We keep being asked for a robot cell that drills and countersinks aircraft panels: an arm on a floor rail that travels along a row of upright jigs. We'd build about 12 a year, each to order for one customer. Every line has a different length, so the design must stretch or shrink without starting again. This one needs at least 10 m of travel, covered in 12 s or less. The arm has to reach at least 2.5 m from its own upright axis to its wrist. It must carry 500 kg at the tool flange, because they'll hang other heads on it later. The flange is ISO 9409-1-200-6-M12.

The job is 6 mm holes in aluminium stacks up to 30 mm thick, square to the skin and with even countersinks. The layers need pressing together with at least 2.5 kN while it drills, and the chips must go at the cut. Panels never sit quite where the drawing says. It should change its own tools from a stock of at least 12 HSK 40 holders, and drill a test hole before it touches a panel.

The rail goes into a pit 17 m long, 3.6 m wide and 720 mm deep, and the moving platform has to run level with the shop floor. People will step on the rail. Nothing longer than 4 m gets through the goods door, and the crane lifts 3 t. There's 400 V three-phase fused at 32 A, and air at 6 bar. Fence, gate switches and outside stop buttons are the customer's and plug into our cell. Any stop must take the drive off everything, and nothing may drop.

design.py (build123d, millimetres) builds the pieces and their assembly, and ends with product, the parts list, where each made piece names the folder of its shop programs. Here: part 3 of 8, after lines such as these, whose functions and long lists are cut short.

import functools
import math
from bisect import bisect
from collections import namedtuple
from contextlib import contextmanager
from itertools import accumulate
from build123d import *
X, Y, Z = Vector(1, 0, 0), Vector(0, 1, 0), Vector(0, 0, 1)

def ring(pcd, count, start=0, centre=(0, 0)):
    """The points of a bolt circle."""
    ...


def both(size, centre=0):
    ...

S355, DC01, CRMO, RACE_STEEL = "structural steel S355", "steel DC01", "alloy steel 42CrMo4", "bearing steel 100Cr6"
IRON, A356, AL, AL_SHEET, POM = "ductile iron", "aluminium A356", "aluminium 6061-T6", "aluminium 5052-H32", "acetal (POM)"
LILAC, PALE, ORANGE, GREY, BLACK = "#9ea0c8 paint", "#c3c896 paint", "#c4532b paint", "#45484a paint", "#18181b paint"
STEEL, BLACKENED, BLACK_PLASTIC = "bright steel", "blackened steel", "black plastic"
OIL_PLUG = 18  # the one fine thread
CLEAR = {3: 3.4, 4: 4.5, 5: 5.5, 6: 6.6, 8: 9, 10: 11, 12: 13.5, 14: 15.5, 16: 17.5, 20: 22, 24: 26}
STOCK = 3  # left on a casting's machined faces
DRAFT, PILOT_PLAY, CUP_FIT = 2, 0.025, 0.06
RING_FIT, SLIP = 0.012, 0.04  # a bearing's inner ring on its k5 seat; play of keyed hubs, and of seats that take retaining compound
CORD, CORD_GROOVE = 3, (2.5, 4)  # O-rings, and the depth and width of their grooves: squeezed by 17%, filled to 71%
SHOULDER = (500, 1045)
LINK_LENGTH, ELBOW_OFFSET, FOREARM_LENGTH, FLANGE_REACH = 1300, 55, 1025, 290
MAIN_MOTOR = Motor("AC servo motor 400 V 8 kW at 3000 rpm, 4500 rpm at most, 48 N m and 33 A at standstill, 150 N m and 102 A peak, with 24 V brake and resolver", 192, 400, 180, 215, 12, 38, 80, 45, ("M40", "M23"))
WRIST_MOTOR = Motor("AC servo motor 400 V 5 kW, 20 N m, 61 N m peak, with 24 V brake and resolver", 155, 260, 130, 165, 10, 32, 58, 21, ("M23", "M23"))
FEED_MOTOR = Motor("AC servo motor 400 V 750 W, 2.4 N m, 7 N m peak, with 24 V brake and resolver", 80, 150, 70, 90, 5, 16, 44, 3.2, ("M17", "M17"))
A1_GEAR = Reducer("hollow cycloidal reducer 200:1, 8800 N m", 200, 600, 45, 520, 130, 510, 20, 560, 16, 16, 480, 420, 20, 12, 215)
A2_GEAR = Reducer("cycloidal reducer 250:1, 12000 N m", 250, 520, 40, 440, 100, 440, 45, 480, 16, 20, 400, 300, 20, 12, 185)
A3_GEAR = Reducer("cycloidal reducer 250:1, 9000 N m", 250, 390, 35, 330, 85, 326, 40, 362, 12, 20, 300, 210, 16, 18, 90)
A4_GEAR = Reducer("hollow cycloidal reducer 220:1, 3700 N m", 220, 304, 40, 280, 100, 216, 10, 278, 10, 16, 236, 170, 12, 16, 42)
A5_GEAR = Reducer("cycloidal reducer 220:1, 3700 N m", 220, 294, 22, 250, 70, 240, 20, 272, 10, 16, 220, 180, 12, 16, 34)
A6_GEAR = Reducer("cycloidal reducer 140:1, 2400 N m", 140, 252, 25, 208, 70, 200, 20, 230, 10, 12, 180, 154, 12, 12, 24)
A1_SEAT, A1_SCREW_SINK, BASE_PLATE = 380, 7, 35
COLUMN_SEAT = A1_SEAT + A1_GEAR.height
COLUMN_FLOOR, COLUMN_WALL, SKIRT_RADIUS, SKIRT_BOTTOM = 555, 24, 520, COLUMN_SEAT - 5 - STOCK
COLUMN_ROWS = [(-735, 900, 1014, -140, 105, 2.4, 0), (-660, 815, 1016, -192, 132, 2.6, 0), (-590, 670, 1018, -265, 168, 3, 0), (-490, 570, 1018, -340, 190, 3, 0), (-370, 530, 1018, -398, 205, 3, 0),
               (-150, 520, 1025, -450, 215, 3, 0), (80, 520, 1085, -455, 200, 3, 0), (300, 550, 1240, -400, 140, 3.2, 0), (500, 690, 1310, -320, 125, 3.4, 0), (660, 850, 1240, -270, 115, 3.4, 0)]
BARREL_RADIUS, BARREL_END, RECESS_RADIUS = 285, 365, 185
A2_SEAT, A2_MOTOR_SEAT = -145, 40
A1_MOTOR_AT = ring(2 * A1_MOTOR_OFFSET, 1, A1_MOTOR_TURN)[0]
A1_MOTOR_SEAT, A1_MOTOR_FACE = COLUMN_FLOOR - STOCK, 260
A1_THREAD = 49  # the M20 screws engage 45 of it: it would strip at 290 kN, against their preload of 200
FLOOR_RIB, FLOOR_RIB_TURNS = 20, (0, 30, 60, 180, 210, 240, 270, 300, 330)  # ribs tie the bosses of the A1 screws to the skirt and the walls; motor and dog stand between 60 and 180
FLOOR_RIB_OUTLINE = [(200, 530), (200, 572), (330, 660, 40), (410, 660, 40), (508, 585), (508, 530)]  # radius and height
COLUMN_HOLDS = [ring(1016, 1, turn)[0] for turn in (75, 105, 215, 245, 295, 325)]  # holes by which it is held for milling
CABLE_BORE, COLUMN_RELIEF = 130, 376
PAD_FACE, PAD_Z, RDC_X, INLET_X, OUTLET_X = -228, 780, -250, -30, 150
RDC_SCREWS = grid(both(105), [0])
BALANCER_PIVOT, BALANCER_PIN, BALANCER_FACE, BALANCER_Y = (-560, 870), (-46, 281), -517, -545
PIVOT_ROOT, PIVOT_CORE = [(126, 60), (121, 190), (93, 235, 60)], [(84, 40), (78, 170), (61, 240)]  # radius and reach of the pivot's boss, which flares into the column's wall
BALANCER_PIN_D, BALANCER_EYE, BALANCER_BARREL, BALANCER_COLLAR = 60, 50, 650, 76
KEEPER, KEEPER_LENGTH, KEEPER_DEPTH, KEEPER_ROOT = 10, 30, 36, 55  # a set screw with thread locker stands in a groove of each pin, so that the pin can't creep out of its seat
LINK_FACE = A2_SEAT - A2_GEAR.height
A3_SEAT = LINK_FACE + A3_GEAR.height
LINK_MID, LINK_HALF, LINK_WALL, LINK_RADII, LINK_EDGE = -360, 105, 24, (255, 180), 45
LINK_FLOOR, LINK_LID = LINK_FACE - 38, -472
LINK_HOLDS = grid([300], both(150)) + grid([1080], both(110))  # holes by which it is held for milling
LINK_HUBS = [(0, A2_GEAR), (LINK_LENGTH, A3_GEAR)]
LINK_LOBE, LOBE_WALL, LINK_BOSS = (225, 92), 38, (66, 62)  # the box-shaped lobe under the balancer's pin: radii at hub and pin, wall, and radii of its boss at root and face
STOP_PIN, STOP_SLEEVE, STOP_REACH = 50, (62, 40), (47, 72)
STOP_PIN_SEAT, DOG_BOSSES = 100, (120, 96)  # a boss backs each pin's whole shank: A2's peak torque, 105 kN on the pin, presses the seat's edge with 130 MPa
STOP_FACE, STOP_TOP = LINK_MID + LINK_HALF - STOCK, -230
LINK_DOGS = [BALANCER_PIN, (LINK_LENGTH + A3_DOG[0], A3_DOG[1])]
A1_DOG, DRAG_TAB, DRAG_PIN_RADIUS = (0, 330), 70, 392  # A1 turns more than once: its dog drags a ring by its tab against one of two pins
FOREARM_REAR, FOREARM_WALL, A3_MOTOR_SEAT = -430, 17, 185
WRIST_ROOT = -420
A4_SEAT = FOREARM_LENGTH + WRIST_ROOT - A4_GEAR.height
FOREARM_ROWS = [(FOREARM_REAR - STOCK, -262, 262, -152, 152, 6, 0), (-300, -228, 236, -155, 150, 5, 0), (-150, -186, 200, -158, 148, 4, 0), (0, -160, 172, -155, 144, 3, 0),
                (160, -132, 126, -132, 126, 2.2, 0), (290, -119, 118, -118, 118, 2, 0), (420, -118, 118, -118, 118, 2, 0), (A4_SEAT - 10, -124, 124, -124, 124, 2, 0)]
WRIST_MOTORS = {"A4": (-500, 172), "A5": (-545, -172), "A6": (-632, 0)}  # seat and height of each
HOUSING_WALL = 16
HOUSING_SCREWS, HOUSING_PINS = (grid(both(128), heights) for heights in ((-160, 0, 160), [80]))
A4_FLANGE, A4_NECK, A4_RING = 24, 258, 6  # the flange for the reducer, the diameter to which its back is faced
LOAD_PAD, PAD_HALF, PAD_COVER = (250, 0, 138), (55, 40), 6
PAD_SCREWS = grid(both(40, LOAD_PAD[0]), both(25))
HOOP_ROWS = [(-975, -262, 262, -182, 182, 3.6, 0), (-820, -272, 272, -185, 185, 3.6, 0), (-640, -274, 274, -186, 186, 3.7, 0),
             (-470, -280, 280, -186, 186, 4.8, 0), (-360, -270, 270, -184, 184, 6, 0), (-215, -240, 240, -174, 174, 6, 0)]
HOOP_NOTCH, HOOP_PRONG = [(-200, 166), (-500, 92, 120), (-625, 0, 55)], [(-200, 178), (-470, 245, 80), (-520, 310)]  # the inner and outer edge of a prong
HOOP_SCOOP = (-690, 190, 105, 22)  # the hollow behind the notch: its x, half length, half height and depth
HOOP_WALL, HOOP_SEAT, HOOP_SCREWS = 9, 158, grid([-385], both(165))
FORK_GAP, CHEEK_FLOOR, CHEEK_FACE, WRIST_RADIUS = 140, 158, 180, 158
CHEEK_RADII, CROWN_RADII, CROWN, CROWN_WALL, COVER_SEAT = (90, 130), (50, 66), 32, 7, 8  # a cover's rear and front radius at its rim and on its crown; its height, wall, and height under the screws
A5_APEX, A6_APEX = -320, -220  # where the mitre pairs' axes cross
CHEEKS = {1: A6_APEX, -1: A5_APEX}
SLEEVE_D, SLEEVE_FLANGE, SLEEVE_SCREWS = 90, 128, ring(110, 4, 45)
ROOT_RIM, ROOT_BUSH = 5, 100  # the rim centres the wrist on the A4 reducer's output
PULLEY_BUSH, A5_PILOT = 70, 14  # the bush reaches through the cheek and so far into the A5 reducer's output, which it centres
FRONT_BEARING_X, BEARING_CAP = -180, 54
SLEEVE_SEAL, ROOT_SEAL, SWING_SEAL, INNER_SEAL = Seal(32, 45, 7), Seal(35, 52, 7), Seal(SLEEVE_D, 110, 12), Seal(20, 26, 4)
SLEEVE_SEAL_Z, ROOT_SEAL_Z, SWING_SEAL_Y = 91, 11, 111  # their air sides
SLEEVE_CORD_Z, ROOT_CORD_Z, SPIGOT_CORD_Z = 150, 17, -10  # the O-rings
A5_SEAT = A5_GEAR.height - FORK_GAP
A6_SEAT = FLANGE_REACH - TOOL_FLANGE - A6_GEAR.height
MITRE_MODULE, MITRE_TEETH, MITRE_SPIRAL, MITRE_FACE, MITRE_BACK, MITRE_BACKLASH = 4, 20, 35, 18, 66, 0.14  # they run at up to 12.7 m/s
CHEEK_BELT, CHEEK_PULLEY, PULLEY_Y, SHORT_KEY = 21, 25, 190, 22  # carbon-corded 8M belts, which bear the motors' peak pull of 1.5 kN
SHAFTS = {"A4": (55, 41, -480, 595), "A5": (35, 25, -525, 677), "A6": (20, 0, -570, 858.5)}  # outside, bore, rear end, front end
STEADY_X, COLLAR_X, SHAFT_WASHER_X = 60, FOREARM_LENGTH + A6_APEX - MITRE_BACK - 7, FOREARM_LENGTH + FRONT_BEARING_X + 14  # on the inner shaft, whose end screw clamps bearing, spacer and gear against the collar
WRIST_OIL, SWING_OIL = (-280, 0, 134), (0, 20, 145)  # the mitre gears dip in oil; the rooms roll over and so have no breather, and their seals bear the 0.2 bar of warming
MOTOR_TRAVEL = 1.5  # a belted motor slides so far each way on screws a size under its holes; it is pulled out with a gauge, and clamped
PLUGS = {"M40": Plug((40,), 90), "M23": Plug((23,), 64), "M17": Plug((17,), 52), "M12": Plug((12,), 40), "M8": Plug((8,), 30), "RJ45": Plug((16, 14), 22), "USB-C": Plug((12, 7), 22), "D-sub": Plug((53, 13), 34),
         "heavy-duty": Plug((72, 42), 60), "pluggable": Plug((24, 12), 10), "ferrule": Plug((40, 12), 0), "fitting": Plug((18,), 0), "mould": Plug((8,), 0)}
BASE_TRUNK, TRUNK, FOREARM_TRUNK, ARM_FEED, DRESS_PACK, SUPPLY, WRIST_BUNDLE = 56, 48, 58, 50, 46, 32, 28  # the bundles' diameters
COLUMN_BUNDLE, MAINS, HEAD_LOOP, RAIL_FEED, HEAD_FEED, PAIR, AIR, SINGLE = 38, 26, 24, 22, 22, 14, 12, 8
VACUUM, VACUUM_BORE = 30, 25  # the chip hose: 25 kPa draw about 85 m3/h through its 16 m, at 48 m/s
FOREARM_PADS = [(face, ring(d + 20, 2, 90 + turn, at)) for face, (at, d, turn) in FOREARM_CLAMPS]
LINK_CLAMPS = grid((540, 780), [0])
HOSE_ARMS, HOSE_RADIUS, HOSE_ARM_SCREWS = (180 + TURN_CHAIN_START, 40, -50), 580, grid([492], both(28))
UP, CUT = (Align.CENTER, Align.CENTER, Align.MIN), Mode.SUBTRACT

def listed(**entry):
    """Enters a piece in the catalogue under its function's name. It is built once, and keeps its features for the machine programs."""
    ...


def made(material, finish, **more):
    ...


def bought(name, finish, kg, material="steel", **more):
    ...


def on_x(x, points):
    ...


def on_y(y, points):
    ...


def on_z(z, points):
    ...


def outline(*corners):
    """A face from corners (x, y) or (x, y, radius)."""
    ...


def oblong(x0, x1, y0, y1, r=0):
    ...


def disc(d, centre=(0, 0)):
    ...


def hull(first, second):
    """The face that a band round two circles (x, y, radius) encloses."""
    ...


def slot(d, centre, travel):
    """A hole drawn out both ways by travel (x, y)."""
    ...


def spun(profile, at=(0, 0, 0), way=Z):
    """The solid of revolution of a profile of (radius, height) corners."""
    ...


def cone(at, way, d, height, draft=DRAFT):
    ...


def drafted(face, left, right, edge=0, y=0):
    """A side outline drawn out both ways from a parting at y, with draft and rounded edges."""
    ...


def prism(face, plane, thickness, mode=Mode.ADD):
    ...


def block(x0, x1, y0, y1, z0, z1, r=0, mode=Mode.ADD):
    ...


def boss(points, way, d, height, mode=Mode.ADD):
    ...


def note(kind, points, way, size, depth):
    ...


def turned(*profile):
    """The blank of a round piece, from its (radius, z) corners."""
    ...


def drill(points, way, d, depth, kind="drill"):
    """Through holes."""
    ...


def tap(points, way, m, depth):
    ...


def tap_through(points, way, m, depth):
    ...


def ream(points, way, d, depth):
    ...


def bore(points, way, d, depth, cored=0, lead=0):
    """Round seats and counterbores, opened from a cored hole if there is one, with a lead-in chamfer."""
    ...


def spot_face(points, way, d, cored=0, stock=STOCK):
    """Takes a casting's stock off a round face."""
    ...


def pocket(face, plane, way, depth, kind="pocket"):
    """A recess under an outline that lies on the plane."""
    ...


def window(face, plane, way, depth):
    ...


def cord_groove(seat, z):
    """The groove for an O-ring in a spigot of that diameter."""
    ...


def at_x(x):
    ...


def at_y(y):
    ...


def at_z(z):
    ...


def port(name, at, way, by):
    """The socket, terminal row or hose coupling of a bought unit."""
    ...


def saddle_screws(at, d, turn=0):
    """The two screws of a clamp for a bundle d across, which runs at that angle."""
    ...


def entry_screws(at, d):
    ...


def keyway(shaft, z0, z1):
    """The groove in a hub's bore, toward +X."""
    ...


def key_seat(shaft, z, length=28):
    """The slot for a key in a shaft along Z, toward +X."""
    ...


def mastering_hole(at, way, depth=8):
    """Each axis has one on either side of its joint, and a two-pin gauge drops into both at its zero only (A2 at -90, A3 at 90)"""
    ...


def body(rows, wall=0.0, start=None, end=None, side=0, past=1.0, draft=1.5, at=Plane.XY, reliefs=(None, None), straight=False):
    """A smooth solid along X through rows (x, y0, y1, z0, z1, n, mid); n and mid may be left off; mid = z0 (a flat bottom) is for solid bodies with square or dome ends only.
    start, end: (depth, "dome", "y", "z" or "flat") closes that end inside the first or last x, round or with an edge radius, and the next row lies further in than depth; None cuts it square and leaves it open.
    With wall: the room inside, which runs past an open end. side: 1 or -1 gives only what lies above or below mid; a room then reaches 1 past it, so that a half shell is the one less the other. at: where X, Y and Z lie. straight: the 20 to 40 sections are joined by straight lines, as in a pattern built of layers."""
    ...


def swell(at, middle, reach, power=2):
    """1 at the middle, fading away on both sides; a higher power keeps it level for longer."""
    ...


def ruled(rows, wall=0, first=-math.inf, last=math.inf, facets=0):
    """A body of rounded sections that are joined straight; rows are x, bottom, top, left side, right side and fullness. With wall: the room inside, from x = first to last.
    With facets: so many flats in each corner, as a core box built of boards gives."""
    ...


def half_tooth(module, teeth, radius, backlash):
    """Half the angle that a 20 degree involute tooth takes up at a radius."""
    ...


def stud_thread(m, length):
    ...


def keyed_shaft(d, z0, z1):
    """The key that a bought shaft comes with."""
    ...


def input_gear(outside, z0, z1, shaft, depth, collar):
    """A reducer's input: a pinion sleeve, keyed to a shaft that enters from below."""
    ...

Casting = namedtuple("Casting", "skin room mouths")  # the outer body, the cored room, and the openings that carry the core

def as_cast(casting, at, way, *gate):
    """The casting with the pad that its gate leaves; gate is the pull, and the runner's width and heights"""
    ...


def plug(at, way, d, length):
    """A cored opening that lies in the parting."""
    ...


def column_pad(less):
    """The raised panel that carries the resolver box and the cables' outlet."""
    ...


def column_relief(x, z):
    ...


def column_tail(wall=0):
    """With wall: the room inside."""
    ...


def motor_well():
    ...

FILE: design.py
@functools.cache
def column_casting():
    shoulder, bottom, seat = (SHOULDER[0], 0, SHOULDER[1]), SKIRT_BOTTOM, A2_SEAT - STOCK
    with BuildPart() as skin:
        add(body(COLUMN_ROWS, start=(30, "dome"), at=Plane.XZ, draft=DRAFT, reliefs=(None, column_relief), straight=True))  # straight from section to section
        add(spun([(0, seat), (BARREL_RADIUS - 6, seat), (BARREL_RADIUS, 0), (BARREL_RADIUS - 18, BARREL_END, 60), (0, BARREL_END)], shoulder, Y))
        add(spun([(0, bottom), (SKIRT_RADIUS, bottom), (SKIRT_RADIUS, 566), (SKIRT_RADIUS - 24, 604), (400, 660), (0, 700)]))
        add(column_tail())
        add(spun([(0, 60), *PIVOT_ROOT, (68, STOCK - BALANCER_FACE), (0, STOCK - BALANCER_FACE)], (BALANCER_PIVOT[0], 0, BALANCER_PIVOT[1]), -Y))
        extrude(at_y(-110) * column_pad(0), STOCK - 110 - PAD_FACE, taper=DRAFT)
    with BuildPart() as room:
        add(ruled(COLUMN_ROWS[1:], COLUMN_WALL + 3, last=COLUMN_ROWS[-1][0] - 30, facets=4))
        add(spun([(0, 535), (SKIRT_RADIUS - COLUMN_WALL, 535), (SKIRT_RADIUS - COLUMN_WALL, 564), (484, 583), (393, 637), (0, 676)]))
        add(column_tail(COLUMN_WALL))
        extrude(at_x(COLUMN_ROWS[1][0] + 10) * oblong(-68, 105, 914, 986, 34), -55, taper=10)
        add(spun([(0, 40), *PIVOT_CORE, (45, -BALANCER_FACE - 70), (0, -BALANCER_FACE - 70)], (BALANCER_PIVOT[0], 0, BALANCER_PIVOT[1]), -Y))
        extrude(at_y(-90) * column_pad(COLUMN_WALL), -90 - PAD_FACE - COLUMN_WALL)
        boss(on_z(COLUMN_SEAT, output_ring(A1_GEAR)), Z, 44, A1_THREAD + 18, CUT)
        for turn in FLOOR_RIB_TURNS:
            prism(outline(*FLOOR_RIB_OUTLINE), Plane.XZ.rotated((0, 0, turn)).offset(-FLOOR_RIB / 2), FLOOR_RIB, CUT)
        boss(on_z(COLUMN_FLOOR, [A1_MOTOR_AT]), -Z, 256, 30, CUT)
        boss(on_z(COLUMN_SEAT - 5, [A1_DOG]), Z, 86, STOP_PIN_SEAT, CUT)
        tube = [(262, -101), (234, -101), (208, -5), (RECESS_RADIUS + 32, 45), (RECESS_RADIUS + 21, BARREL_END - 30)]
        add(spun([(0, -200), (262, -200), *tube, (RECESS_RADIUS + 21, 500), (0, 500)], shoulder, Y), mode=CUT)
        add(spun([*tube, (BARREL_RADIUS - 45, BARREL_END - 30), (BARREL_RADIUS - 37, BARREL_END - 45), (BARREL_RADIUS - 21, 0)], shoulder, Y))
        boss([(SHOULDER[0] - 120, 190, SHOULDER[1] - 60)], Vector(-2, 0, -1).normalized(), 150, 130)  # the way of the shoulder motor's cables
        add(spun([(0, seat + 2), (A2_GEAR.spigot / 2 - STOCK, seat + 2), (A2_GEAR.spigot / 2 - STOCK, -92), (185, 0), (175, 10), (MAIN_MOTOR.spigot / 2 - STOCK, 10),
                  (MAIN_MOTOR.spigot / 2 - STOCK, 60), (0, 60)], shoulder, Y))
        boss([(0, 0, bottom - 5)], Z, CABLE_BORE, 80)
        boss([(*A1_DOG, bottom - 5)], Z, STOP_PIN - 8, STOP_PIN_SEAT + 20)
        boss([(*A1_MOTOR_AT, bottom - 5)], Z, MAIN_MOTOR.spigot - 2 * STOCK, 80)
    recess = spun([(0, A2_MOTOR_SEAT + STOCK), (RECESS_RADIUS + 12, A2_MOTOR_SEAT + STOCK), (RECESS_RADIUS - 2, BARREL_END + 50), (0, BARREL_END + 50)], shoulder, Y)
    relief = spun([(0, bottom - 5), (A1_GEAR.flange / 2, bottom - 5), (A1_GEAR.flange / 2, bottom + STOCK), (A1_GEAR.output / 2 - STOCK, bottom + STOCK), (A1_GEAR.output / 2 - STOCK, COLUMN_SEAT - STOCK),
                   (COLUMN_RELIEF / 2, COLUMN_SEAT - STOCK), (COLUMN_RELIEF / 2, COLUMN_SEAT + 1), (0, COLUMN_SEAT + 1)])
    mouths = [recess, relief, cone((SHOULDER[0], seat, SHOULDER[1]), -Y, A2_GEAR.flange + 56, 40), cone((SHOULDER[0], seat + 2, SHOULDER[1]), -Y, A2_GEAR.spigot - 2 * STOCK, 50),
              motor_well(), drafted(oblong(*both(SKIRT_RADIUS + 40), bottom - 70, bottom + 25), 560, 560).split(at_z(bottom), Keep.BOTTOM),
              *(cone((x, PAD_FACE + 40, PAD_Z), -Y, d, 90) for x, d in ((OUTLET_X, 94), (INLET_X, 44))),
              cone((BALANCER_PIVOT[0], BALANCER_FACE + 80, BALANCER_PIVOT[1]), -Y, BALANCER_PIN_D - 4, 120, 1.2)]
    return Casting(skin.part, room.part, mouths)


def keeper_thread(pin, radius):
    """The thread for the set screw that keeps a balancer pin, in a boss of that radius."""
    tap_through([(pin[0], BALANCER_FACE + KEEPER_DEPTH, pin[1] + radius)], Z, KEEPER, radius - KEEPER_ROOT / 2)


@made(A356, ORANGE)
def make_rotating_column():
    motor = MAIN_MOTOR
    with BuildPart() as column:
        as_cast(column_casting(), (SHOULDER[0] + BARREL_RADIUS + 1, 0, SHOULDER[1]), X, Y, 90, 20, 20)
        drill(on_z(SKIRT_BOTTOM, COLUMN_HOLDS), -Z, 8, 92)
        spot_face([(0, 0, COLUMN_SEAT)], -Z, A1_GEAR.output, COLUMN_RELIEF, 5)
        tap(on_z(COLUMN_SEAT, output_ring(A1_GEAR)), -Z, A1_GEAR.out_screw, A1_THREAD)
        bore(on_z(SKIRT_BOTTOM, [A1_DOG]), -Z, STOP_PIN, STOP_PIN_SEAT + STOCK + 1, STOP_PIN - 8, 1)
        mastering_hole((0, SKIRT_RADIUS, COLUMN_SEAT + 10), Y)
        bore([(*A1_MOTOR_AT, COLUMN_SEAT - 5)], -Z, motor.spigot, COLUMN_FLOOR - COLUMN_SEAT + 6, motor.spigot - 8)
        boss([(*A1_MOTOR_AT, A1_MOTOR_SEAT)], Z, A1_MOTOR_FACE, 10, CUT)
        note("back face", [(*A1_MOTOR_AT, A1_MOTOR_SEAT)], -Z, (A1_MOTOR_FACE, motor.spigot), 10)
        tap(on_z(A1_MOTOR_SEAT, ring(motor.pcd, 4, 45, A1_MOTOR_AT)), Z, motor.screw, 24)
        reducer_seat(A2_GEAR, SHOULDER, A2_SEAT)
        motor_seat(motor, SHOULDER, A2_MOTOR_SEAT, 32)
        spot_face(on_y(BALANCER_FACE, [BALANCER_PIVOT]), -Y, 144, BALANCER_PIN_D - 14)
        bore(on_y(BALANCER_FACE, [BALANCER_PIVOT]), -Y, BALANCER_PIN_D, 72, BALANCER_PIN_D - 10, 1)
        keeper_thread(BALANCER_PIVOT, 72)
        pocket(column_pad(-4), at_y(PAD_FACE - STOCK), -Y, STOCK)
        tap(on_y(PAD_FACE, [(RDC_X + x, PAD_Z) for x, y in RDC_SCREWS] + entry_screws((OUTLET_X, PAD_Z), BASE_TRUNK) + entry_screws((INLET_X, PAD_Z), COLUMN_BUNDLE)), -Y, 6, 14)
        tap([Vector(p).rotate(Axis.Z, turn) for turn in HOSE_ARMS for p in on_z(SKIRT_BOTTOM, HOSE_ARM_SCREWS)], -Z, 8, 16)
    return column.part


def case_ring(gear, centre=(0, 0)):
    return ring(gear.case_pcd, gear.case_count, 180 / gear.case_count, centre)


def output_ring(gear, centre=(0, 0)):
    """A1's leaves room for its motor."""
    return [p for p in ring(gear.out_pcd, gear.out_count, 0, centre) if gear is not A1_GEAR or math.dist(p, A1_MOTOR_AT) > 110]


def reducer_seat(gear, centre, y):
    """Face, pilot and bolt circle for a reducer's case on a casting's right side."""
    spot_face(on_y(y, [centre]), -Y, gear.flange + 46, gear.spigot - 2 * STOCK - 2)
    bore(on_y(y, [centre]), -Y, gear.spigot, gear.sunk + 2, gear.spigot - 2 * STOCK, 1)
    tap(on_y(y, case_ring(gear, centre)), -Y, gear.case_screw, 2 * gear.case_screw)


def motor_seat(motor, centre, y, wall):
    """Face, pilot and screws for a motor on a casting's left side."""
    spot_face(on_y(y, [centre]), Y, 290, motor.spigot - 2 * STOCK - 4)
    bore(on_y(y, [centre]), Y, motor.spigot, wall, motor.spigot - 2 * STOCK - 4, 1)
    tap(on_y(y, ring(motor.pcd, 4, 45, centre)), Y, motor.screw, 21)


def stop_seat(points, way, depth=STOP_PIN_SEAT + 1):
    spot_face(points, way, STOP_PIN + 12)
    bore(points, way, STOP_PIN, depth, lead=1)

@functools.cache
def link_casting():
    shape = lambda less: hull((0, 0, LINK_RADII[0] - less), (LINK_LENGTH, 0, LINK_RADII[1] - less))
    lobe = lambda less: hull((0, 0, LINK_LOBE[0] - less), (*BALANCER_PIN, LINK_LOBE[1] - less))
    pin = (BALANCER_PIN[0], LINK_MID, BALANCER_PIN[1])
    with BuildPart() as skin:
        add(drafted(shape(0), LINK_HALF, LINK_HALF, LINK_EDGE, LINK_MID))
        for x, gear in LINK_HUBS:
            add(cone((x, LINK_MID, 0), Y, gear.output + 36, LINK_FACE + 5 - LINK_MID))
            add(cone((x, LINK_MID, 0), -Y, gear.output + 36, LINK_MID - LINK_LID + STOCK))
        add(drafted(lobe(0), LINK_HALF, LINK_HALF, 10, LINK_MID))
        add(spun([(0, LINK_HALF - 1), (LINK_BOSS[0] + 12, LINK_HALF - 1), (LINK_BOSS[0], LINK_HALF + 5), (LINK_BOSS[1], LINK_MID - BALANCER_FACE + STOCK), (0, LINK_MID - BALANCER_FACE + STOCK)], pin, -Y))
    with BuildPart() as room:
        half = LINK_HALF - LINK_WALL
        extrude(at_y(LINK_MID) * shape(LINK_WALL), half, both=True)
        chamfer([edge for face in room.faces().filter_by(Axis.Y) for edge in face.edges()], 14)
        extrude(at_y(LINK_MID) * lobe(LOBE_WALL), LINK_HALF - LOBE_WALL, both=True)
        for x, gear in LINK_HUBS:
            boss([(x, LINK_FLOOR - STOCK, 0)], Y, gear.out_pcd + 50, 30, CUT)
        for dog, d in zip(on_y(STOP_FACE, LINK_DOGS), DOG_BOSSES):
            boss([dog], -Y, d, STOP_PIN_SEAT, CUT)
            boss([Vector(dog) - Y * LINK_WALL], -Y, STOP_PIN - 8, STOP_PIN_SEAT)
    mouths = [cone((x, LINK_MID, 0), -Y, gear.out_pcd + 86, 160) for x, gear in LINK_HUBS] + [cone(pin, -Y, BALANCER_PIN_D - 4, 190, 1.2)]
    return Casting(skin.part, room.part, mouths)


def lid_screws(gear, x=0):
    return ring(gear.output + 4, 6, 0, (x, 0))


@made(A356, ORANGE)
def make_link_arm():
    with BuildPart() as link:
        as_cast(link_casting(), (-LINK_RADII[0] - 1, LINK_MID, 0), -X, Y, 70, 16, 16)
        for side in (1, -1):
            drill(on_y(LINK_MID + side * LINK_HALF, LINK_HOLDS), Y * side, CLEAR[6], LINK_WALL)
        for x, gear in LINK_HUBS:
            bore([(x, LINK_FACE + 5, 0)], Y, gear.output, 5, lead=1)
            spot_face([(x, LINK_LID, 0)], -Y, gear.output + 36, gear.out_pcd + 60)
            spot_face([(x, LINK_FLOOR, 0)], -Y, gear.out_pcd + 44)
            drill(on_y(LINK_FACE, output_ring(gear, (x, 0))), Y, CLEAR[gear.out_screw], LINK_FACE - LINK_FLOOR)
            tap(on_y(LINK_LID, lid_screws(gear, x)), -Y, 6, 14)
        spot_face(on_y(BALANCER_FACE, [BALANCER_PIN]), -Y, 2 * LINK_BOSS[1] + 8)
        bore(on_y(BALANCER_FACE, [BALANCER_PIN]), -Y, BALANCER_PIN_D, 72, lead=1)
        keeper_thread(BALANCER_PIN, LINK_BOSS[0])
        stop_seat(on_y(STOP_FACE, LINK_DOGS), Y)
        tap(on_y(LINK_MID - LINK_HALF, [p for at in LINK_CLAMPS for p in saddle_screws(at, VACUUM)]), -Y, 6, 14)
        mastering_hole((0, LINK_FACE - 5, -A2_GEAR.output / 2 - 15), -Z)
        mastering_hole((LINK_LENGTH + A3_GEAR.output / 2 + 15, LINK_FACE - 5, 0), X)
    return link.part


@functools.cache
def forearm_casting():
    rear, front = FOREARM_REAR - STOCK, A4_SEAT + STOCK
    with BuildPart() as skin:
        add(body(FOREARM_ROWS, at=Plane.XZ, draft=DRAFT))
        add(spun([(0, -25), (150, -25), (200, 0), (194, STOCK - A3_SEAT), (0, STOCK - A3_SEAT)], (0, 0, ELBOW_OFFSET), -Y))
        add(spun([(0, 10), (142, 10), (132, A3_MOTOR_SEAT + STOCK), (0, A3_MOTOR_SEAT + STOCK)], (0, 0, ELBOW_OFFSET), Y))
        add(spun([(0, A4_SEAT - 36), (A4_GEAR.flange / 2, A4_SEAT - 26, 3), (A4_GEAR.flange / 2, front), (0, front)], way=X))
        add([cone(p, Y * side, 44, HOOP_SEAT + STOCK - 120) for side in (1, -1) for p in on_y(120 * side, HOOP_SCREWS)])
        add(drafted(hull((-215, 215, 34), (-215, 250, 24)), 14, 14, 5))  # lifting lug
        add(drafted(oblong(*both(PAD_HALF[0], LOAD_PAD[0]), 90, LOAD_PAD[2] + STOCK, 12), PAD_HALF[1], PAD_HALF[1], 8))  # pad for supplementary loads
        add([cone((x, face + 32, z), -Y, 26, 32 + STOCK) for face, spots in FOREARM_PADS for x, z in spots])
    with BuildPart() as room:
        add(ruled(FOREARM_ROWS, FOREARM_WALL, rear, front))
        block(rear - 10, FOREARM_REAR + 32, *both(200), *both(300), mode=CUT)
        for z in both(140):
            prism(oblong(*both(70), *both(70, z), 25), at_x(rear), 45)
        block(A4_SEAT - 22, front, *both(200), *both(300), mode=CUT)
        add(spun([(0, 10), (166, 10), (176, 20), (172, 130), (0, 130)], (0, 0, ELBOW_OFFSET), -Y))
        boss([(0, A3_SEAT + 36, ELBOW_OFFSET)], -Y, 384, 60, CUT)
        boss([(0, 0, ELBOW_OFFSET)], Y, 226, A3_MOTOR_SEAT - 32)
    mouths = [cone((0, A3_SEAT + 40, ELBOW_OFFSET), -Y, A3_GEAR.spigot - 2 * STOCK, 90, 0), cone((0, A3_MOTOR_SEAT - 36, ELBOW_OFFSET), Y, MAIN_MOTOR.spigot - 2 * STOCK, 80, 0),
              plug((A4_SEAT - 30, 0, 0), X, A4_GEAR.spigot - 2 * STOCK, 50), plug((FOREARM_REAR + 40, 0, 0), -X, 80, 60),
              drafted(oblong(front - 10, front + 60, *both(170)), 170, 170).split(at_x(front), Keep.TOP), drafted(oblong(rear - 60, rear + 10, *both(280)), 170, 170).split(at_x(rear), Keep.BOTTOM)]
    return Casting(skin.part, room.part, mouths)


@made(A356, ORANGE)
def make_forearm():
    gear = A4_GEAR
    with BuildPart() as forearm:
        as_cast(forearm_casting(), Vector(LOAD_PAD) + Z * (STOCK + 1), Z, Y, 60, 16, 16)
        block(*both(PAD_HALF[0], LOAD_PAD[0]), *both(PAD_HALF[1]), LOAD_PAD[2], LOAD_PAD[2] + 2 * STOCK, mode=CUT)
        tap(on_z(LOAD_PAD[2], PAD_SCREWS), Z, 6, 12)
        reducer_seat(A3_GEAR, (0, ELBOW_OFFSET), A3_SEAT)
        motor_seat(MAIN_MOTOR, (0, ELBOW_OFFSET), A3_MOTOR_SEAT, 34)
        for side in (1, -1):
            spot_face(on_y(HOOP_SEAT * side, HOOP_SCREWS), Y * side, 48)
            tap(on_y(HOOP_SEAT * side, HOOP_SCREWS), Y * side, 10, 16)
        for face, spots in FOREARM_PADS:
            spot_face(on_y(face, spots), -Y, 30)
            tap(on_y(face, spots), -Y, 6, 14)
        spot_face([(A4_SEAT, 0, 0)], X, gear.flange + 4, gear.spigot - 2 * STOCK)
        bore([(A4_SEAT, 0, 0)], X, gear.spigot, gear.sunk + 2, gear.spigot - 2 * STOCK, 1)
        add(spun([(A4_NECK / 2, -10), (160, -10), (160, 0), (A4_NECK / 2, 0)], (A4_SEAT - A4_FLANGE, 0, 0), X), mode=CUT)
        note("back face", [(A4_SEAT - A4_FLANGE, 0, 0)], X, (A4_NECK, gear.flange), 10)
        drill(on_x(A4_SEAT, case_ring(gear)), X, CLEAR[gear.case_screw], A4_FLANGE)
        for side in (1, -1):
            for strip in (oblong(*both(40, 120 * side), *both(275), 11), oblong(*both(100), *both(25, 250 * side), 11)):
                pocket(strip, at_x(FOREARM_REAR - STOCK), -X, STOCK)
        bore([(FOREARM_REAR - STOCK, 0, 0)], -X, 90 + SLIP, 18 + STOCK, 80, 1)
        tap(on_x(FOREARM_REAR, HOUSING_SCREWS), -X, 12, 23)
        ream(on_x(FOREARM_REAR, HOUSING_PINS), -X, 12, 14)
    return forearm.part


@functools.cache
def motor_housing_casting():
    """Z runs rearward from the forearm's end."""
    def towers(less):
        for seat, height in WRIST_MOTORS.values():
            span = sorted((0, math.copysign(258 - less, height))) if height else both(92 - less)
            extrude(at_z(-STOCK) * oblong(*both((108 if height else 102) - less), *span, 34 - less), FOREARM_REAR - seat + (STOCK - less if less else 2 * STOCK), taper=1.5)
    with BuildPart() as skin:
        extrude(at_z(-STOCK) * oblong(*both(148), *both(261), 72), 20 + 2 * STOCK, taper=DRAFT)
        towers(0)
    with BuildPart() as room:
        towers(HOUSING_WALL)
    mouths = [cone((0, height, FOREARM_REAR - seat - 20), Z, WRIST_MOTOR.spigot - 5, 50) for seat, height in WRIST_MOTORS.values()]
    return Casting(skin.part, room.part, mouths + [Solid.extrude_taper(-(at_z(-STOCK) * oblong(*both(100), *both(250), 25)), -Z * 40, DRAFT)])


@made(A356, GREY)
def make_motor_housing():
    motor = WRIST_MOTOR
    with BuildPart() as housing:
        as_cast(motor_housing_casting(), (149, 60, -STOCK), X, Z, 50, 18, 0)
        pocket(oblong(*both(152), *both(265), 60), at_z(-STOCK), -Z, STOCK)
        spot_face(on_z(20, HOUSING_SCREWS), Z, 24)
        drill(on_z(0, HOUSING_SCREWS), -Z, CLEAR[12], 20)
        ream(on_z(0, HOUSING_PINS), -Z, 12, 12)
        for seat, height in WRIST_MOTORS.values():
            top = FOREARM_REAR - seat
            span = sorted((math.copysign(93, height), math.copysign(270, height))) if height else both(100)
            pocket(oblong(*both(120), *span, 11), at_z(top + STOCK), Z, STOCK)
            if height:
                window(slot(motor.spigot, (0, height), (0, MOTOR_TRAVEL)), at_z(top), Z, HOUSING_WALL + 1)
            else:
                bore([(0, 0, top)], Z, motor.spigot, HOUSING_WALL + 1, motor.spigot - 8, 1)
            tap_through(on_z(top, ring(motor.pcd, 4, 45, (0, height))), Z, 8 if height else motor.screw, HOUSING_WALL)
    return housing.part


def hoop_relief(x, z):
    middle, length, height, depth = HOOP_SCOOP
    return -depth * swell(x, middle, length, 4) * swell(z, 0, height)


@functools.cache
def hoop_casting():
    """The right half; the left one is the same, turned over."""
    shell = lambda wall: body(HOOP_ROWS, wall, start=(85, "dome"), side=1, at=Plane.XZ, draft=DRAFT, reliefs=(hoop_relief, None))
    turned_over = lambda corners: [(x, -z, *r) for x, z, *r in corners[::-1]]
    with BuildPart() as skin:
        add(shell(0))
        add([cone(p, -Y, 46, 36) for p in on_y(8 - HOOP_SEAT, HOOP_SCREWS)])
    with BuildPart() as room:
        add(shell(HOOP_WALL))
        beside = [*HOOP_PRONG, (HOOP_PRONG[0][0], HOOP_PRONG[-1][1])]
        for corners in (HOOP_NOTCH + turned_over(HOOP_NOTCH[:-1]), beside, turned_over(beside)):
            prism(outline(*corners), at_y(5), 220)
        boss(on_y(STOCK - HOOP_SEAT, HOOP_SCREWS), -Y, 40, 40, CUT)
    return Casting(skin.part, room.part, [drafted(oblong(HOOP_ROWS[0][0] - 40, HOOP_ROWS[-1][0] + 60, *both(325), 20), 40, 10).split(at_y(0), Keep.BOTTOM)])


@made(A356, GREY)
def make_motor_hoop():
    with BuildPart() as hoop:
        as_cast(hoop_casting(), (HOOP_ROWS[0][0] - 1, 0, 0), -X, -Y, 60, 14, 0)
        spot_face(on_y(-HOOP_SEAT, HOOP_SCREWS), Y, 44)
        spot_face(on_y(-HOOP_SEAT - 17, HOOP_SCREWS), -Y, 22, stock=11)
        drill(on_y(-HOOP_SEAT - 17, HOOP_SCREWS), -Y, CLEAR[10], 17)
    return hoop.part


def cheek(side, less=0):
    """The outline of a wrist cheek's cover."""
    return hull((CHEEKS[side], 0, CHEEK_RADII[0] - less), (0, 0, CHEEK_RADII[1] - less))


def cheek_screws(side):
    apex = CHEEKS[side]
    return ring(238, 6)[:2] + ring(238, 6)[5:] + ring(158, 3, 60, (apex, 0))[1:2] + [(apex * share, way * (119.5 - 40 * share)) for share in (0.25, 0.9) for way in (1, -1)]


@functools.cache
def wrist_casting():
    root, top = WRIST_ROOT - ROOT_RIM - STOCK, CHEEK_FACE + STOCK

    def level(k):
        """The k-th eighth of the way to a cheek: y, the rear circle's middle and radius, and the front circle's radius."""
        share, side = abs(k) / 8, 1 if k > 0 else -1
        fall = 0.25 * share + 0.75 * share ** 5
        return top * k / 8, -280 + (CHEEKS[side] + 280) * (share ** 2 if side > 0 else fall), 135 - 43 * fall, WRIST_RADIUS - 27 * fall
    with BuildPart() as skin:
        for side in CHEEKS:
            add(Solid.make_loft([(at_y(y) * hull((x, 0, rear), (0, 0, front))).outer_wire() for y, x, rear, front in map(level, range(0, 9 * side, side))]))
        prism(outline((144, 0), (135, 230), (200, 230), (200, -230), (135, -230)), at_z(-200), 400, CUT)
        add(spun([(0, root), (124, root), (128, -330), (120, -270), (0, -270)], way=X))
    with BuildPart() as room:
        add(Solid.make_loft([(at_y(y) * disc(2 * rear - 36, (x, 0))).outer_wire() for y, x, rear, front in map(level, (-5.7, 0, 5.7))], True))
        prism(outline((-390, -150), (-254, -150), (-178, -14, 10), (-178, 14, 10), (-254, 150), (-390, 150)), at_y(150), 300, Mode.INTERSECT)
        for side, apex in CHEEKS.items():
            boss([(apex, 0, 0)], Y * side, SLEEVE_D - 2 * STOCK, 180)
        boss([(0, 0, 0)], Y, SLEEVE_D - 2 * STOCK, 180)
        boss([(A6_APEX, 27, 0)], Y, SLEEVE_D + 2, 40)
        prism(outline((220, -190), (220, 190), (-264, 190), (-154, 0, 40), (-264, -190)), at_y(FORK_GAP + 2), 2 * FORK_GAP + 4)
        boss([(0, STOCK - FORK_GAP, 0)], -Y, A5_GEAR.output + 4, 10, CUT)
    mouths = [belt_room(side) for side in CHEEKS]
    mouths += [plug((-380, 0, 0), -X, 94, 60), drafted(oblong(root - 60, root + 10, *both(140)), 140, 140).split(at_x(root), Keep.BOTTOM)]
    return Casting(skin.part, room.part, mouths)


def belt_room(side):
    floor = at_y(side * (CHEEK_FLOOR + STOCK)) * cheek(side, 19)
    return Solid.extrude_taper(floor if side < 0 else -floor, Y * side * 90, 1.5)


def oil_ports(filler):
    """The filler of a gear room, and the drain opposite."""
    return [(Vector(*filler[:2], side * filler[2]), Z * side) for side in (1, -1)]


@made(A356, ORANGE)
def make_wrist_body():
    with BuildPart() as wrist:
        as_cast(wrist_casting(), (-385, 0, -128), -Z, Y, 40, 14, 14)
        spot_face([(WRIST_ROOT - ROOT_RIM, 0, 0)], -X, 256, 90)
        bore([(WRIST_ROOT - ROOT_RIM, 0, 0)], -X, A4_GEAR.output, ROOT_RIM, 90, 1)
        bore([(WRIST_ROOT, 0, 0)], -X, ROOT_BUSH + 12, 6, 92, 0.5)
        bore([(WRIST_ROOT + 6, 0, 0)], -X, ROOT_BUSH, 30, 92, 1)
        tap(on_x(WRIST_ROOT, output_ring(A4_GEAR)), -X, A4_GEAR.out_screw, 21)
        for side, apex in CHEEKS.items():
            way, floor = Y * side, CHEEK_FLOOR * side
            pocket(cheek(side, -12), at_y(side * (CHEEK_FACE + STOCK)), way, STOCK)
            tap(on_y(CHEEK_FACE * side, cheek_screws(side)), way, 6, 14)
            spot_face([roller_screw(side)], way, 40)
            tap_through([roller_screw(side)], way, 10, 16)
            for x in (apex, 0) if side > 0 else (apex,):
                spot_face([(x, floor, 0)], way, SLEEVE_FLANGE + 4, SLEEVE_D - 8)
                bore([(x, floor, 0)], way, SLEEVE_D, 94 if x else 18, SLEEVE_D - 8, 1)
                (tap if x else tap_through)(on_y(floor, [(x + u, v) for u, v in SLEEVE_SCREWS]), way, 8, 17 if x else 16)
        spot_face([(0, -CHEEK_FLOOR, 0)], -Y, A5_GEAR.out_pcd + 34, 0)
        bore([(0, -CHEEK_FLOOR, 0)], -Y, PULLEY_BUSH, 22, lead=1)
        tap_through(on_y(-CHEEK_FLOOR, SLEEVE_SCREWS), -Y, 8, 22)
        drill(on_y(-CHEEK_FLOOR, output_ring(A5_GEAR)), -Y, CLEAR[A5_GEAR.out_screw], 22)
        block(*both(115), -FORK_GAP, STOCK - FORK_GAP, *both(115), mode=CUT)
        note("side face", [(115, -FORK_GAP, 0)], X, (Y, 230), 230)
        bore([(FRONT_BEARING_X + 20, 0, 0)], X, BEARING_CAP + SLIP, 20, lead=1)
        for at, way in oil_ports(WRIST_OIL):
            tap_through([at + way * 3], way, OIL_PLUG, 24)
        mastering_hole((WRIST_ROOT + 15, 0, 125), Z)
        mastering_hole((0, -FORK_GAP - 10, 146), Z)
        for side in CHEEKS:  # flats on the fork's tips, on which it stands for machining the root
            pocket(oblong(*both(46, side * (FORK_GAP + 36)), *both(80), 11), at_x(139), X, 4)
    return wrist.part


@functools.cache
def swing_casting():
    seat, front = A5_SEAT - STOCK, A6_SEAT + STOCK
    with BuildPart() as skin:
        add(spun([(0, seat), (145, seat), (148, 0), (144, 85, 60), (96, FORK_GAP - 2 + STOCK), (0, FORK_GAP - 2 + STOCK)], way=Y))
        add(spun([(0, 20), (112, 30, 20), (126, 120), (126, front), (0, front)], way=X))
    with BuildPart() as room:
        add(spun([(0, seat - 1), (A5_GEAR.spigot / 2 - STOCK, seat - 1), (A5_GEAR.spigot / 2 - STOCK, -40), (130, -25), (128, 76, 40), (96, 108), (0, 108)], way=Y))
        add(spun([(0, 60), (90, 60), (A6_GEAR.spigot / 2 - STOCK, 120), (A6_GEAR.spigot / 2 - STOCK, 165), (0, 165)], way=X).split(at_y(-38), Keep.BOTTOM))
        boss([(60, 0, 0)], X, 91, 105)
        add(spun([(0, 94), (64, 94), (74, 109), (0, 109)], way=Y), mode=CUT)  # the seal's hub
        boss([(0, 90, 0)], Y, SWING_SEAL.outside - 8, 30)
    mouths = [cone((0, seat, 0), -Y, 303, 90), cone((0, 116, 0), Y, 127, 64), plug((165, 0, 0), X, A6_GEAR.spigot - 2 * STOCK, 40),
              drafted(oblong(front - 10, front + 50, *both(140)), 140, 140).split(at_x(front), Keep.TOP)]
    return Casting(skin.part, room.part, mouths)


@made(A356, ORANGE)
def make_swing_housing():
    with BuildPart() as swing:
        as_cast(swing_casting(), (-149, 0, 0), -X, Y, 30, 10, 10)
        spot_face([(0, A5_SEAT, 0)], -Y, A5_GEAR.flange + 3, A5_GEAR.spigot - 8)
        bore([(0, A5_SEAT, 0)], -Y, A5_GEAR.spigot, A5_GEAR.sunk + 2, A5_GEAR.spigot - 8, 1)
        tap(on_y(A5_SEAT, case_ring(A5_GEAR)), -Y, A5_GEAR.case_screw, 20)
        spot_face([(0, FORK_GAP - 2, 0)], Y, 204, 120)
        bore([(0, FORK_GAP - 2, 0)], Y, 140 + SLIP, 24, 100, 1)
        bore([(0, SWING_SEAL_Y + 3, 0)], Y, 128, 2, 100)
        bore([(0, SWING_SEAL_Y + 1, 0)], Y, SWING_SEAL.outside, SWING_SEAL.width + 1, 100, 1)
        spot_face([(A6_SEAT, 0, 0)], X, A6_GEAR.flange + 6, A6_GEAR.spigot - 8)
        bore([(A6_SEAT, 0, 0)], X, A6_GEAR.spigot, A6_GEAR.sunk + 2, A6_GEAR.spigot - 8, 1)
        tap(on_x(A6_SEAT, case_ring(A6_GEAR)), X, A6_GEAR.case_screw, 22)
        for at, way in oil_ports(SWING_OIL):
            tap_through([at + way * 3], way, OIL_PLUG, 24)
    return swing.part


# ---------------------------------------------------------------- motors and reducers

def motor_stator(motor):
    half, flange = motor.square / 2, 1.4 * motor.screw + 1
    cut = motor.pcd * 0.707 - 1.3 * motor.screw - half
    barrel = lambda less: outline(*((x * a, y * b, 4) for a, b in ((1, 1), (-1, 1), (-1, -1), (1, -1)) for x, y in [(half - less, cut - less), (cut - less, half - less)][::a * b]))
    with BuildPart() as stator:
        block(*both(half), *both(half), -round(flange), 0, 0.08 * motor.square)
        add(spun([(0, 0), (motor.spigot / 2 - PILOT_PLAY, 0), (motor.spigot / 2 - PILOT_PLAY, 3), (motor.spigot / 2 - 0.5, 3.5), (0, 3.5)]))
        prism(barrel(3), at_z(8 - motor.length), motor.length - 8)
        prism(barrel(0), at_z(8 - motor.length), 0.25 * motor.length)  # brake housing
        boss([(0, 0, -motor.length)], Z, 0.5 * motor.square, 8)  # resolver cap
        for name, x, plug in zip(("power", "resolver"), both(0.22 * motor.square), motor.plugs):
            d = max(*PLUGS[plug].socket, 23) + 3
            at = Vector(x, half + d / 2 + 3, d + 20 - motor.length)
            boss([at], -Z, d, d + 6)
            boss([at - Z * (d / 2 + 5)], -Y, d - 4, d / 2 + 7)
            port(name, at, Z, f"{plug} 6")
        add(spun(rotor_profile(motor, 0.05)), mode=CUT)
        drill(on_z(0, ring(motor.pcd, 4, 45)), Z, CLEAR[motor.screw], round(flange))
    return stator.part


def rotor_profile(motor, play):
    shaft, core, front, rear = motor.shaft / 2 + play, 0.26 * motor.square + play, play - 0.12 * motor.length, -0.7 * motor.length - play
    return [(0, 20 - motor.length - play), (shaft, 20 - motor.length - play), (shaft, rear), (core, rear), (core, front), (shaft, front), (shaft, motor.shaft_length - 1), (shaft - 1, motor.shaft_length), (0, motor.shaft_length)]


def motor_rotor(motor):
    with BuildPart() as rotor:
        turned(*rotor_profile(motor, 0))
        keyed_shaft(motor.shaft, 16, motor.shaft_length - 3)
    return rotor.part


def output_profile(gear, play):
    r, low = gear.output / 2 - PILOT_PLAY + play, (8 if gear.spigot < gear.output else 8 - gear.sunk) - play
    return [(0, low), (r, low), (r, 20 - play), (r + 6, 20 - play), (r + 6, gear.height - 22 + play), (r, gear.height - 22 + play), (r, gear.height - 1), (r - 1, gear.height), (0, gear.height)]


def reducer_case(gear, opening):
    with BuildPart() as case:
        turned((opening / 2, -gear.sunk), (gear.spigot / 2 - 1, -gear.sunk), (gear.spigot / 2 - PILOT_PLAY, 1 - gear.sunk), (gear.spigot / 2 - PILOT_PLAY, 0), (gear.flange / 2, 0), (gear.flange / 2, gear.thick),
               (gear.body / 2, gear.thick), (gear.body / 2, gear.height - 7), (opening / 2, gear.height - 7))
        add(spun(output_profile(gear, 0.05)), mode=CUT)
        if gear is not A1_GEAR:
            way = X if gear is A2_GEAR else Y
            mastering_hole(way * gear.body / 2 + Z * (gear.height - 15), way, 6)
        if gear in (A5_GEAR, A6_GEAR):
            cord_groove(gear.spigot, SPIGOT_CORD_Z)
        if "hollow" in gear.name:
            tap(on_z(0, case_ring(gear)), -Z, gear.case_screw, 1.8 * gear.case_screw)
        else:
            drill(on_z(gear.thick, case_ring(gear)), Z, CLEAR[gear.case_screw], gear.thick)
    return case.part


def reducer_output(gear, sleeve, collar, at=(0, 0), through=0):
    """sleeve, collar, at: the input's diameter, the height of its bearing, and its place."""
    r, low = sleeve / 2 + 0.05, output_profile(gear, 0)[0][1]
    with BuildPart() as carrier:
        turned(*output_profile(gear, 0))
        add(spun([(0, low), (r, low), (r, collar - 0.05), (r + 6, collar - 0.05), (r + 6, collar + 15.05), (r, collar + 15.05), (r, gear.height), (0, gear.height)], (*at, 0)), mode=CUT)
        if through:
            drill([(0, 0, gear.height)], Z, through, gear.height - low)
            bore(on_z(low, output_ring(gear)), -Z, 33, A1_SCREW_SINK)
        if gear is A5_GEAR:
            bore([(0, 0, gear.height)], Z, PULLEY_BUSH, A5_PILOT, lead=1)
        if "hollow" in gear.name:
            drill(on_z(gear.height, output_ring(gear)), Z, CLEAR[gear.out_screw], gear.height - low)
        else:
            tap(on_z(gear.height, output_ring(gear)), Z, gear.out_screw, 2 * gear.out_screw)
    return carrier.part


@bought(MAIN_MOTOR.name, GREY, 0.72 * MAIN_MOTOR.kg)
def make_main_motor_stator():
    return motor_stator(MAIN_MOTOR)


@bought(MAIN_MOTOR.name, STEEL, 0.28 * MAIN_MOTOR.kg)
def make_main_motor_rotor():
    return motor_rotor(MAIN_MOTOR)


@bought(WRIST_MOTOR.name, GREY, 0.72 * WRIST_MOTOR.kg)
def make_wrist_motor_stator():
    return motor_stator(WRIST_MOTOR)


@bought(WRIST_MOTOR.name, STEEL, 0.28 * WRIST_MOTOR.kg)
def make_wrist_motor_rotor():
    return motor_rotor(WRIST_MOTOR)


@bought(FEED_MOTOR.name, GREY, 0.72 * FEED_MOTOR.kg)
def make_feed_motor_stator():
    return motor_stator(FEED_MOTOR)


@bought(FEED_MOTOR.name, STEEL, 0.28 * FEED_MOTOR.kg)
def make_feed_motor_rotor():
    return motor_rotor(FEED_MOTOR)


@bought(A1_GEAR.name, GREY, 0.26 * A1_GEAR.kg)
def make_a1_reducer_case():
    return reducer_case(A1_GEAR, 460)


@bought(A1_GEAR.name, STEEL, 0.71 * A1_GEAR.kg)
def make_a1_reducer_output():
    return reducer_output(A1_GEAR, 58, A1_MOTOR_SEAT - A1_SEAT - 75, A1_MOTOR_AT, CABLE_BORE)


@bought(A2_GEAR.name, ORANGE, 0.26 * A2_GEAR.kg)
def make_a2_reducer_case():
    return reducer_case(A2_GEAR, 120)


@bought(A2_GEAR.name, STEEL, 0.71 * A2_GEAR.kg)
def make_a2_reducer_output():
    return reducer_output(A2_GEAR, 58, 30)


@bought(A3_GEAR.name, ORANGE, 0.26 * A3_GEAR.kg)
def make_a3_reducer_case():
    return reducer_case(A3_GEAR, 100)


@bought(A3_GEAR.name, STEEL, 0.71 * A3_GEAR.kg)
def make_a3_reducer_output():
    return reducer_output(A3_GEAR, 58, 30)


@bought(A4_GEAR.name, ORANGE, 0.45 * A4_GEAR.kg)
def make_a4_reducer_case():
    return reducer_case(A4_GEAR, 196)


@bought(A4_GEAR.name, STEEL, 0.53 * A4_GEAR.kg)
def make_a4_reducer_output():
    return reducer_output(A4_GEAR, 74, 30)


@bought(A5_GEAR.name, ORANGE, 0.45 * A5_GEAR.kg)
def make_a5_reducer_case():
    return reducer_case(A5_GEAR, 41)


@bought(A5_GEAR.name, STEEL, 0.53 * A5_GEAR.kg)
def make_a5_reducer_output():
    return reducer_output(A5_GEAR, 40, 20)


@bought(A6_GEAR.name, ORANGE, 0.45 * A6_GEAR.kg)
def make_a6_reducer_case():
    return reducer_case(A6_GEAR, 60)


@bought(A6_GEAR.name, STEEL, 0.53 * A6_GEAR.kg)
def make_a6_reducer_output():
    return reducer_output(A6_GEAR, 36, 20)


@bought(A1_GEAR.name, STEEL, 1.5)
def make_a1_reducer_input():
    with BuildPart() as pinion:  # z from the motor's face
        input_gear(58, 8, 120, MAIN_MOTOR.shaft, 74, 60)
    return pinion.part


@bought(A2_GEAR.name, STEEL, 4.5)
def make_a2_reducer_input():
    with BuildPart() as pinion:
        input_gear(58, A2_SEAT - A2_MOTOR_SEAT + 8, 70, MAIN_MOTOR.shaft, 74, 30)
    return pinion.part


@bought(A3_GEAR.name, STEEL, 4)
def make_a3_reducer_input():
    start = A3_SEAT - A3_MOTOR_SEAT + 8
    with BuildPart() as pinion:
        input_gear(58, start, 60, MAIN_MOTOR.shaft, 74, 30)
        add(spun([(18, start + 100), (30, start + 88), (30, -50), (18, -62)]), mode=CUT)  # it passes over the wrist shafts
    return pinion.part


@bought(A4_GEAR.name, STEEL, 1.2)
def make_a4_reducer_input():
    with BuildPart() as pinion:
        input_gear(74, 10, 90, SHAFTS["A4"][0], 80, 30)
    return pinion.part


@bought(A5_GEAR.name, STEEL, 0.6)
def make_a5_reducer_input():
    with BuildPart() as pinion:  # z from the output's face
        input_gear(40, A5_PILOT + 1, 88, 25, 39, 35)
    return pinion.part


@bought(A6_GEAR.name, STEEL, 1.5)
def make_a6_reducer_input():
    tip, shoulder = 31 - A6_SEAT, MITRE_BACK - A6_SEAT
    with BuildPart() as shaft:
        turned((0, tip), (11.5, tip), (12.5, tip + 1), (12.5, shoulder), (18, shoulder), (18, 20), (24, 20), (24, 35), (18, 35), (18, 55), (0, 55))
        keyed_shaft(25, tip + 3, shoulder - 3)
    return shaft.part


# ---------------------------------------------------------------- wrist gearing

def wrist_shaft(axis, keys, seat=0, seal=0):
    """Ground bar or tube, with a needle bearing's seat at each end, the front one deeper by a seal's width; z is the forearm's x."""
    outside, inside, rear, front = SHAFTS[axis]
    r = inside / 2
    bore_line = [(seat / 2, front), (seat / 2, front - 20 - seal), (r, front - 20 - seal), (r, rear + 20), (seat / 2, rear + 20), (seat / 2, rear)] if seat else [(0, front), (0, rear)]
    with BuildPart() as shaft:
        turned((outside / 2, rear), (outside / 2, front), *bore_line)
        for z in keys:
            key_seat(outside, z)
    return shaft.part


REAR_PULLEY = {axis: seat + 39 for axis, (seat, height) in WRIST_MOTORS.items()}
SHAFT_KEYS = {"A4": (REAR_PULLEY["A4"], A4_SEAT + 40), "A5": (REAR_PULLEY["A5"], FOREARM_LENGTH + A5_APEX - 50), "A6": (-552, FOREARM_LENGTH + A6_APEX - 50)}


@made(CRMO, STEEL)
def make_outer_shaft():
    return wrist_shaft("A4", SHAFT_KEYS["A4"], 42 - CUP_FIT)


@made(RACE_STEEL, STEEL)
def make_middle_shaft():
    return wrist_shaft("A5", SHAFT_KEYS["A5"], INNER_SEAL.outside - CUP_FIT, INNER_SEAL.width)


@made(RACE_STEEL, STEEL)
def make_inner_shaft():
    plain = wrist_shaft("A6", SHAFT_KEYS["A6"])
    with BuildPart() as shaft:
        add(plain)
        drill([(0, 10, COLLAR_X)], Y, 5, 20)
        tap([(0, 0, SHAFTS["A6"][3])], Z, 8, 18)
    return shaft.part


@bought("shaft collar DIN 705 B 20, for a cross pin", STEEL, 0.05)
def make_shaft_collar():
    with BuildPart() as collar:
        turned((10 + SLIP / 2, -7), (16, -7), (16, 7), (10 + SLIP / 2, 7))
        drill([(0, 16, 0)], Y, 5, 32)
    return collar.part


@bought("coiled spring pin ISO 8750 5x32", STEEL, 0.004)
def make_collar_pin():
    with BuildPart() as pin:
        turned((0, -16), (2, -16), (2.52, -15), (2.52, 15), (2, 16), (0, 16))
    return pin.part

@bought("hardened washer 8.4 x 25 x 3", BLACKENED, 0.01)
def make_shaft_washer():
    return bearing_ring(8.4, 25, 3)


@bought("oil-soaked sintered bronze bush 20 x 25 x 30", "bronze", 0.035, "sintered bronze")
def make_steady_bush():
    """It halves the inner shaft's span, so that the shaft doesn't whirl"""
    return bearing_ring(20.05, 25 - SLIP, 30)


def mitre_gap():
    """One flank of a tooth gap at the gear's heel, from root to above the tip: half its width, and its height over the pitch cone."""
    teeth = MITRE_TEETH * math.sqrt(2)
    pitch = MITRE_MODULE * teeth / 2
    radii = [pitch + MITRE_MODULE * k for k in (-1.25, -0.8, -0.4, 0, 0.4, 0.8, 1.2)]
    turns = [math.pi / teeth - half_tooth(MITRE_MODULE, teeth, r, MITRE_BACKLASH / 2) for r in radii]
    return [(r * math.sin(t), r * math.cos(t) - pitch) for r, t in zip(radii, turns)]


MITRE_CONE = MITRE_MODULE * MITRE_TEETH / math.sqrt(2)
MITRE_TOE = 1 - MITRE_FACE / MITRE_CONE
MITRE_LEAD = round(2 * math.pi * (MITRE_CONE - MITRE_FACE / 2) / math.tan(math.radians(MITRE_SPIRAL)))  # a gear screws itself into mesh with this lead
MITRE = f"spiral mitre gear, module {MITRE_MODULE}, {MITRE_TEETH} teeth, 70 N m, case-hardened, ground and lapped with its mate"


def on_cone(across, height, share):
    """A point of the heel's section, drawn toward the apex to that share of its distance."""
    return Vector((MITRE_CONE + height) / math.sqrt(2), across, (MITRE_CONE - height) / math.sqrt(2)) * share


def mitre_gear(shaft, hand):
    """Spiral bevel gear, 1:1, with its apex at the origin; hand is 1 for right and -1 for left."""
    corner = lambda height, share: (on_cone(0, height * MITRE_MODULE, share).X, on_cone(0, height * MITRE_MODULE, share).Z)
    toe, heel, hub, r = corner(-1.6, MITRE_TOE), corner(-2.2, 1), 27, (shaft + SLIP) / 2
    lean, middle, sections = hand * math.tan(math.radians(MITRE_SPIRAL)), (1 + MITRE_TOE) / 2, []
    for share in (middle + k * (1.05 - middle) / 2 for k in range(-2, 3)):
        left, right = ([on_cone(side * w + lean * (math.hypot(MITRE_CONE, w, h) - MITRE_CONE), h, share) for w, h in mitre_gap()] for side in (1, -1))
        gap = Wire([Edge.make_spline(left), Edge.make_line(left[-1], right[-1]), Edge.make_spline(right[::-1]), Edge.make_line(right[0], left[0])])
        sections.append(gap.rotate(Axis.Z, math.degrees(math.sqrt(2) * lean * math.log(share / middle))))
    with BuildPart() as gear:
        turned(toe, corner(1, MITRE_TOE), corner(1, 1), heel, (hub, heel[1]), (hub, MITRE_BACK - 1.5), (r + 4, MITRE_BACK - 1), (r + 4, MITRE_BACK), (r + 0.5, MITRE_BACK), (r, MITRE_BACK - 0.5), (r, toe[1]))
        with PolarLocations(0, MITRE_TEETH):
            add(Solid.make_loft(sections), mode=CUT)
        keyway(shaft, toe[1], MITRE_BACK)
        tap_through([(0, hub, 56)], Y, 6, hub - r + 1)
    return gear.part


@bought(f"{MITRE}: right hand, bore 25 with keyway", BLACKENED, 0.7)
def make_mitre_gear():
    return mitre_gear(25, 1)


@bought(f"{MITRE}: left hand, bore 25 with keyway", BLACKENED, 0.7)
def make_last_mitre_gear():
    return mitre_gear(25, -1)


@bought(f"{MITRE}: left hand, bore 35 with keyway", BLACKENED, 0.55)
def make_middle_mitre_gear():
    return mitre_gear(SHAFTS["A5"][0], -1)


@bought(f"{MITRE}: left hand, bore 20 with keyway", BLACKENED, 0.75)
def make_inner_mitre_gear():
    return mitre_gear(SHAFTS["A6"][0], -1)


@made(CRMO, BLACKENED)
def make_gear_spacer():
    """Between the inner mitre gear's toe and the front bearing, it sets the gear's mounting distance; z from the apex."""
    toe, bearing = -round(on_cone(0, -1.6 * MITRE_MODULE, MITRE_TOE).Z, 2), FRONT_BEARING_X - A6_APEX
    with BuildPart() as spacer:
        turned((10.1, toe), (12.5, toe), (12.5, bearing - 20), (13.5, bearing - 19), (13.5, bearing), (10.1, bearing))
    return spacer.part


@bought("screw plug DIN 906 M18 x 1.5 with thread sealant", "zinc steel", 0.015, threads=stud_thread(OIL_PLUG, 10))
def make_oil_plug():
    with BuildPart() as screw:
        boss([(0, 0, 0)], -Z, OIL_PLUG, 10)
        prism(outline(*ring(9.2, 6)), at_z(-5), 5, CUT)
    return screw.part


def shaft_seal(seal):
    """Its air side lies on z = 0, and its lip is drawn as it sits on the shaft."""
    r, room, w = seal.shaft / 2, (seal.outside - seal.shaft) / 2, seal.width
    case = [(0.93, 0), (1, 0.1), (1, 0.9), (0.93, 1), (0.76, 1), (0.72, 0.95), (0.72, 0.28)]
    lip = [(0.3, 0.28), (0.25, 0.42), (0.3, 0.56), (0.3, 0.76), (0.36, 0.8), (0.36, 0.88), (0.3, 0.95), (0.23, 0.95), (0, 0.72), (0.2, 0.28), (0.22, 0)]
    with BuildPart() as lip_ring:
        turned(*((r + a * room, b * w) for a, b in case), *((r + a * w, b * w) for a, b in lip))
    return lip_ring.part


@bought("rotary shaft seal 32 x 45 x 7, type A, FKM", "black rubber", 0.013, "rubber")
def make_sleeve_seal():
    return shaft_seal(SLEEVE_SEAL)


@bought("rotary shaft seal 35 x 52 x 7, type A, FKM", "black rubber", 0.018, "rubber")
def make_root_seal():
    return shaft_seal(ROOT_SEAL)


@bought("rotary shaft seal 90 x 110 x 12, type A, NBR", "black rubber", 0.08, "rubber")
def make_swing_seal():
    return shaft_seal(SWING_SEAL)


@bought("rotary shaft seal for needle bearings, 20 x 26 x 4, FKM", "black rubber", 0.002, "rubber")
def make_inner_seal():
    return shaft_seal(INNER_SEAL)


@functools.cache
def o_ring(seat):
    inside = round(seat - 2 * CORD_GROOVE[0])

    @listed(bought=f"ORING {inside}x{CORD}")
    def make_cord():
        with BuildPart() as cord:
            Torus((inside + CORD) / 2, CORD / 2)
        return cord.part
    return titled(f"O-ring {inside}x{CORD}", make_cord)


SLEEVE_BEARINGS, PULLEY_BEARINGS = (MITRE_BACK, 153), (FORK_GAP - A5_PILOT + 1, 161)
PULLEY_KEY = PULLEY_BEARINGS[0] - 22


@made(CRMO, STEEL)
def make_cross_shaft():
    """The collar between its bearings is the seal's track."""
    low, high, end, track = SLEEVE_BEARINGS[0] + 15, SLEEVE_BEARINGS[1], PULLEY_Y + CHEEK_PULLEY / 2, SLEEVE_SEAL.shaft / 2
    with BuildPart() as shaft:
        turned((0, 31), (11.5, 31), (12.5, 32), (12.5, low), (track - 1, low), (track, low + 3), (track, high), (12.5, high), (12.5, end - 1), (11.5, end), (0, end))
        key_seat(25, 50)
        key_seat(25, PULLEY_Y - 1, SHORT_KEY)
    return shaft.part
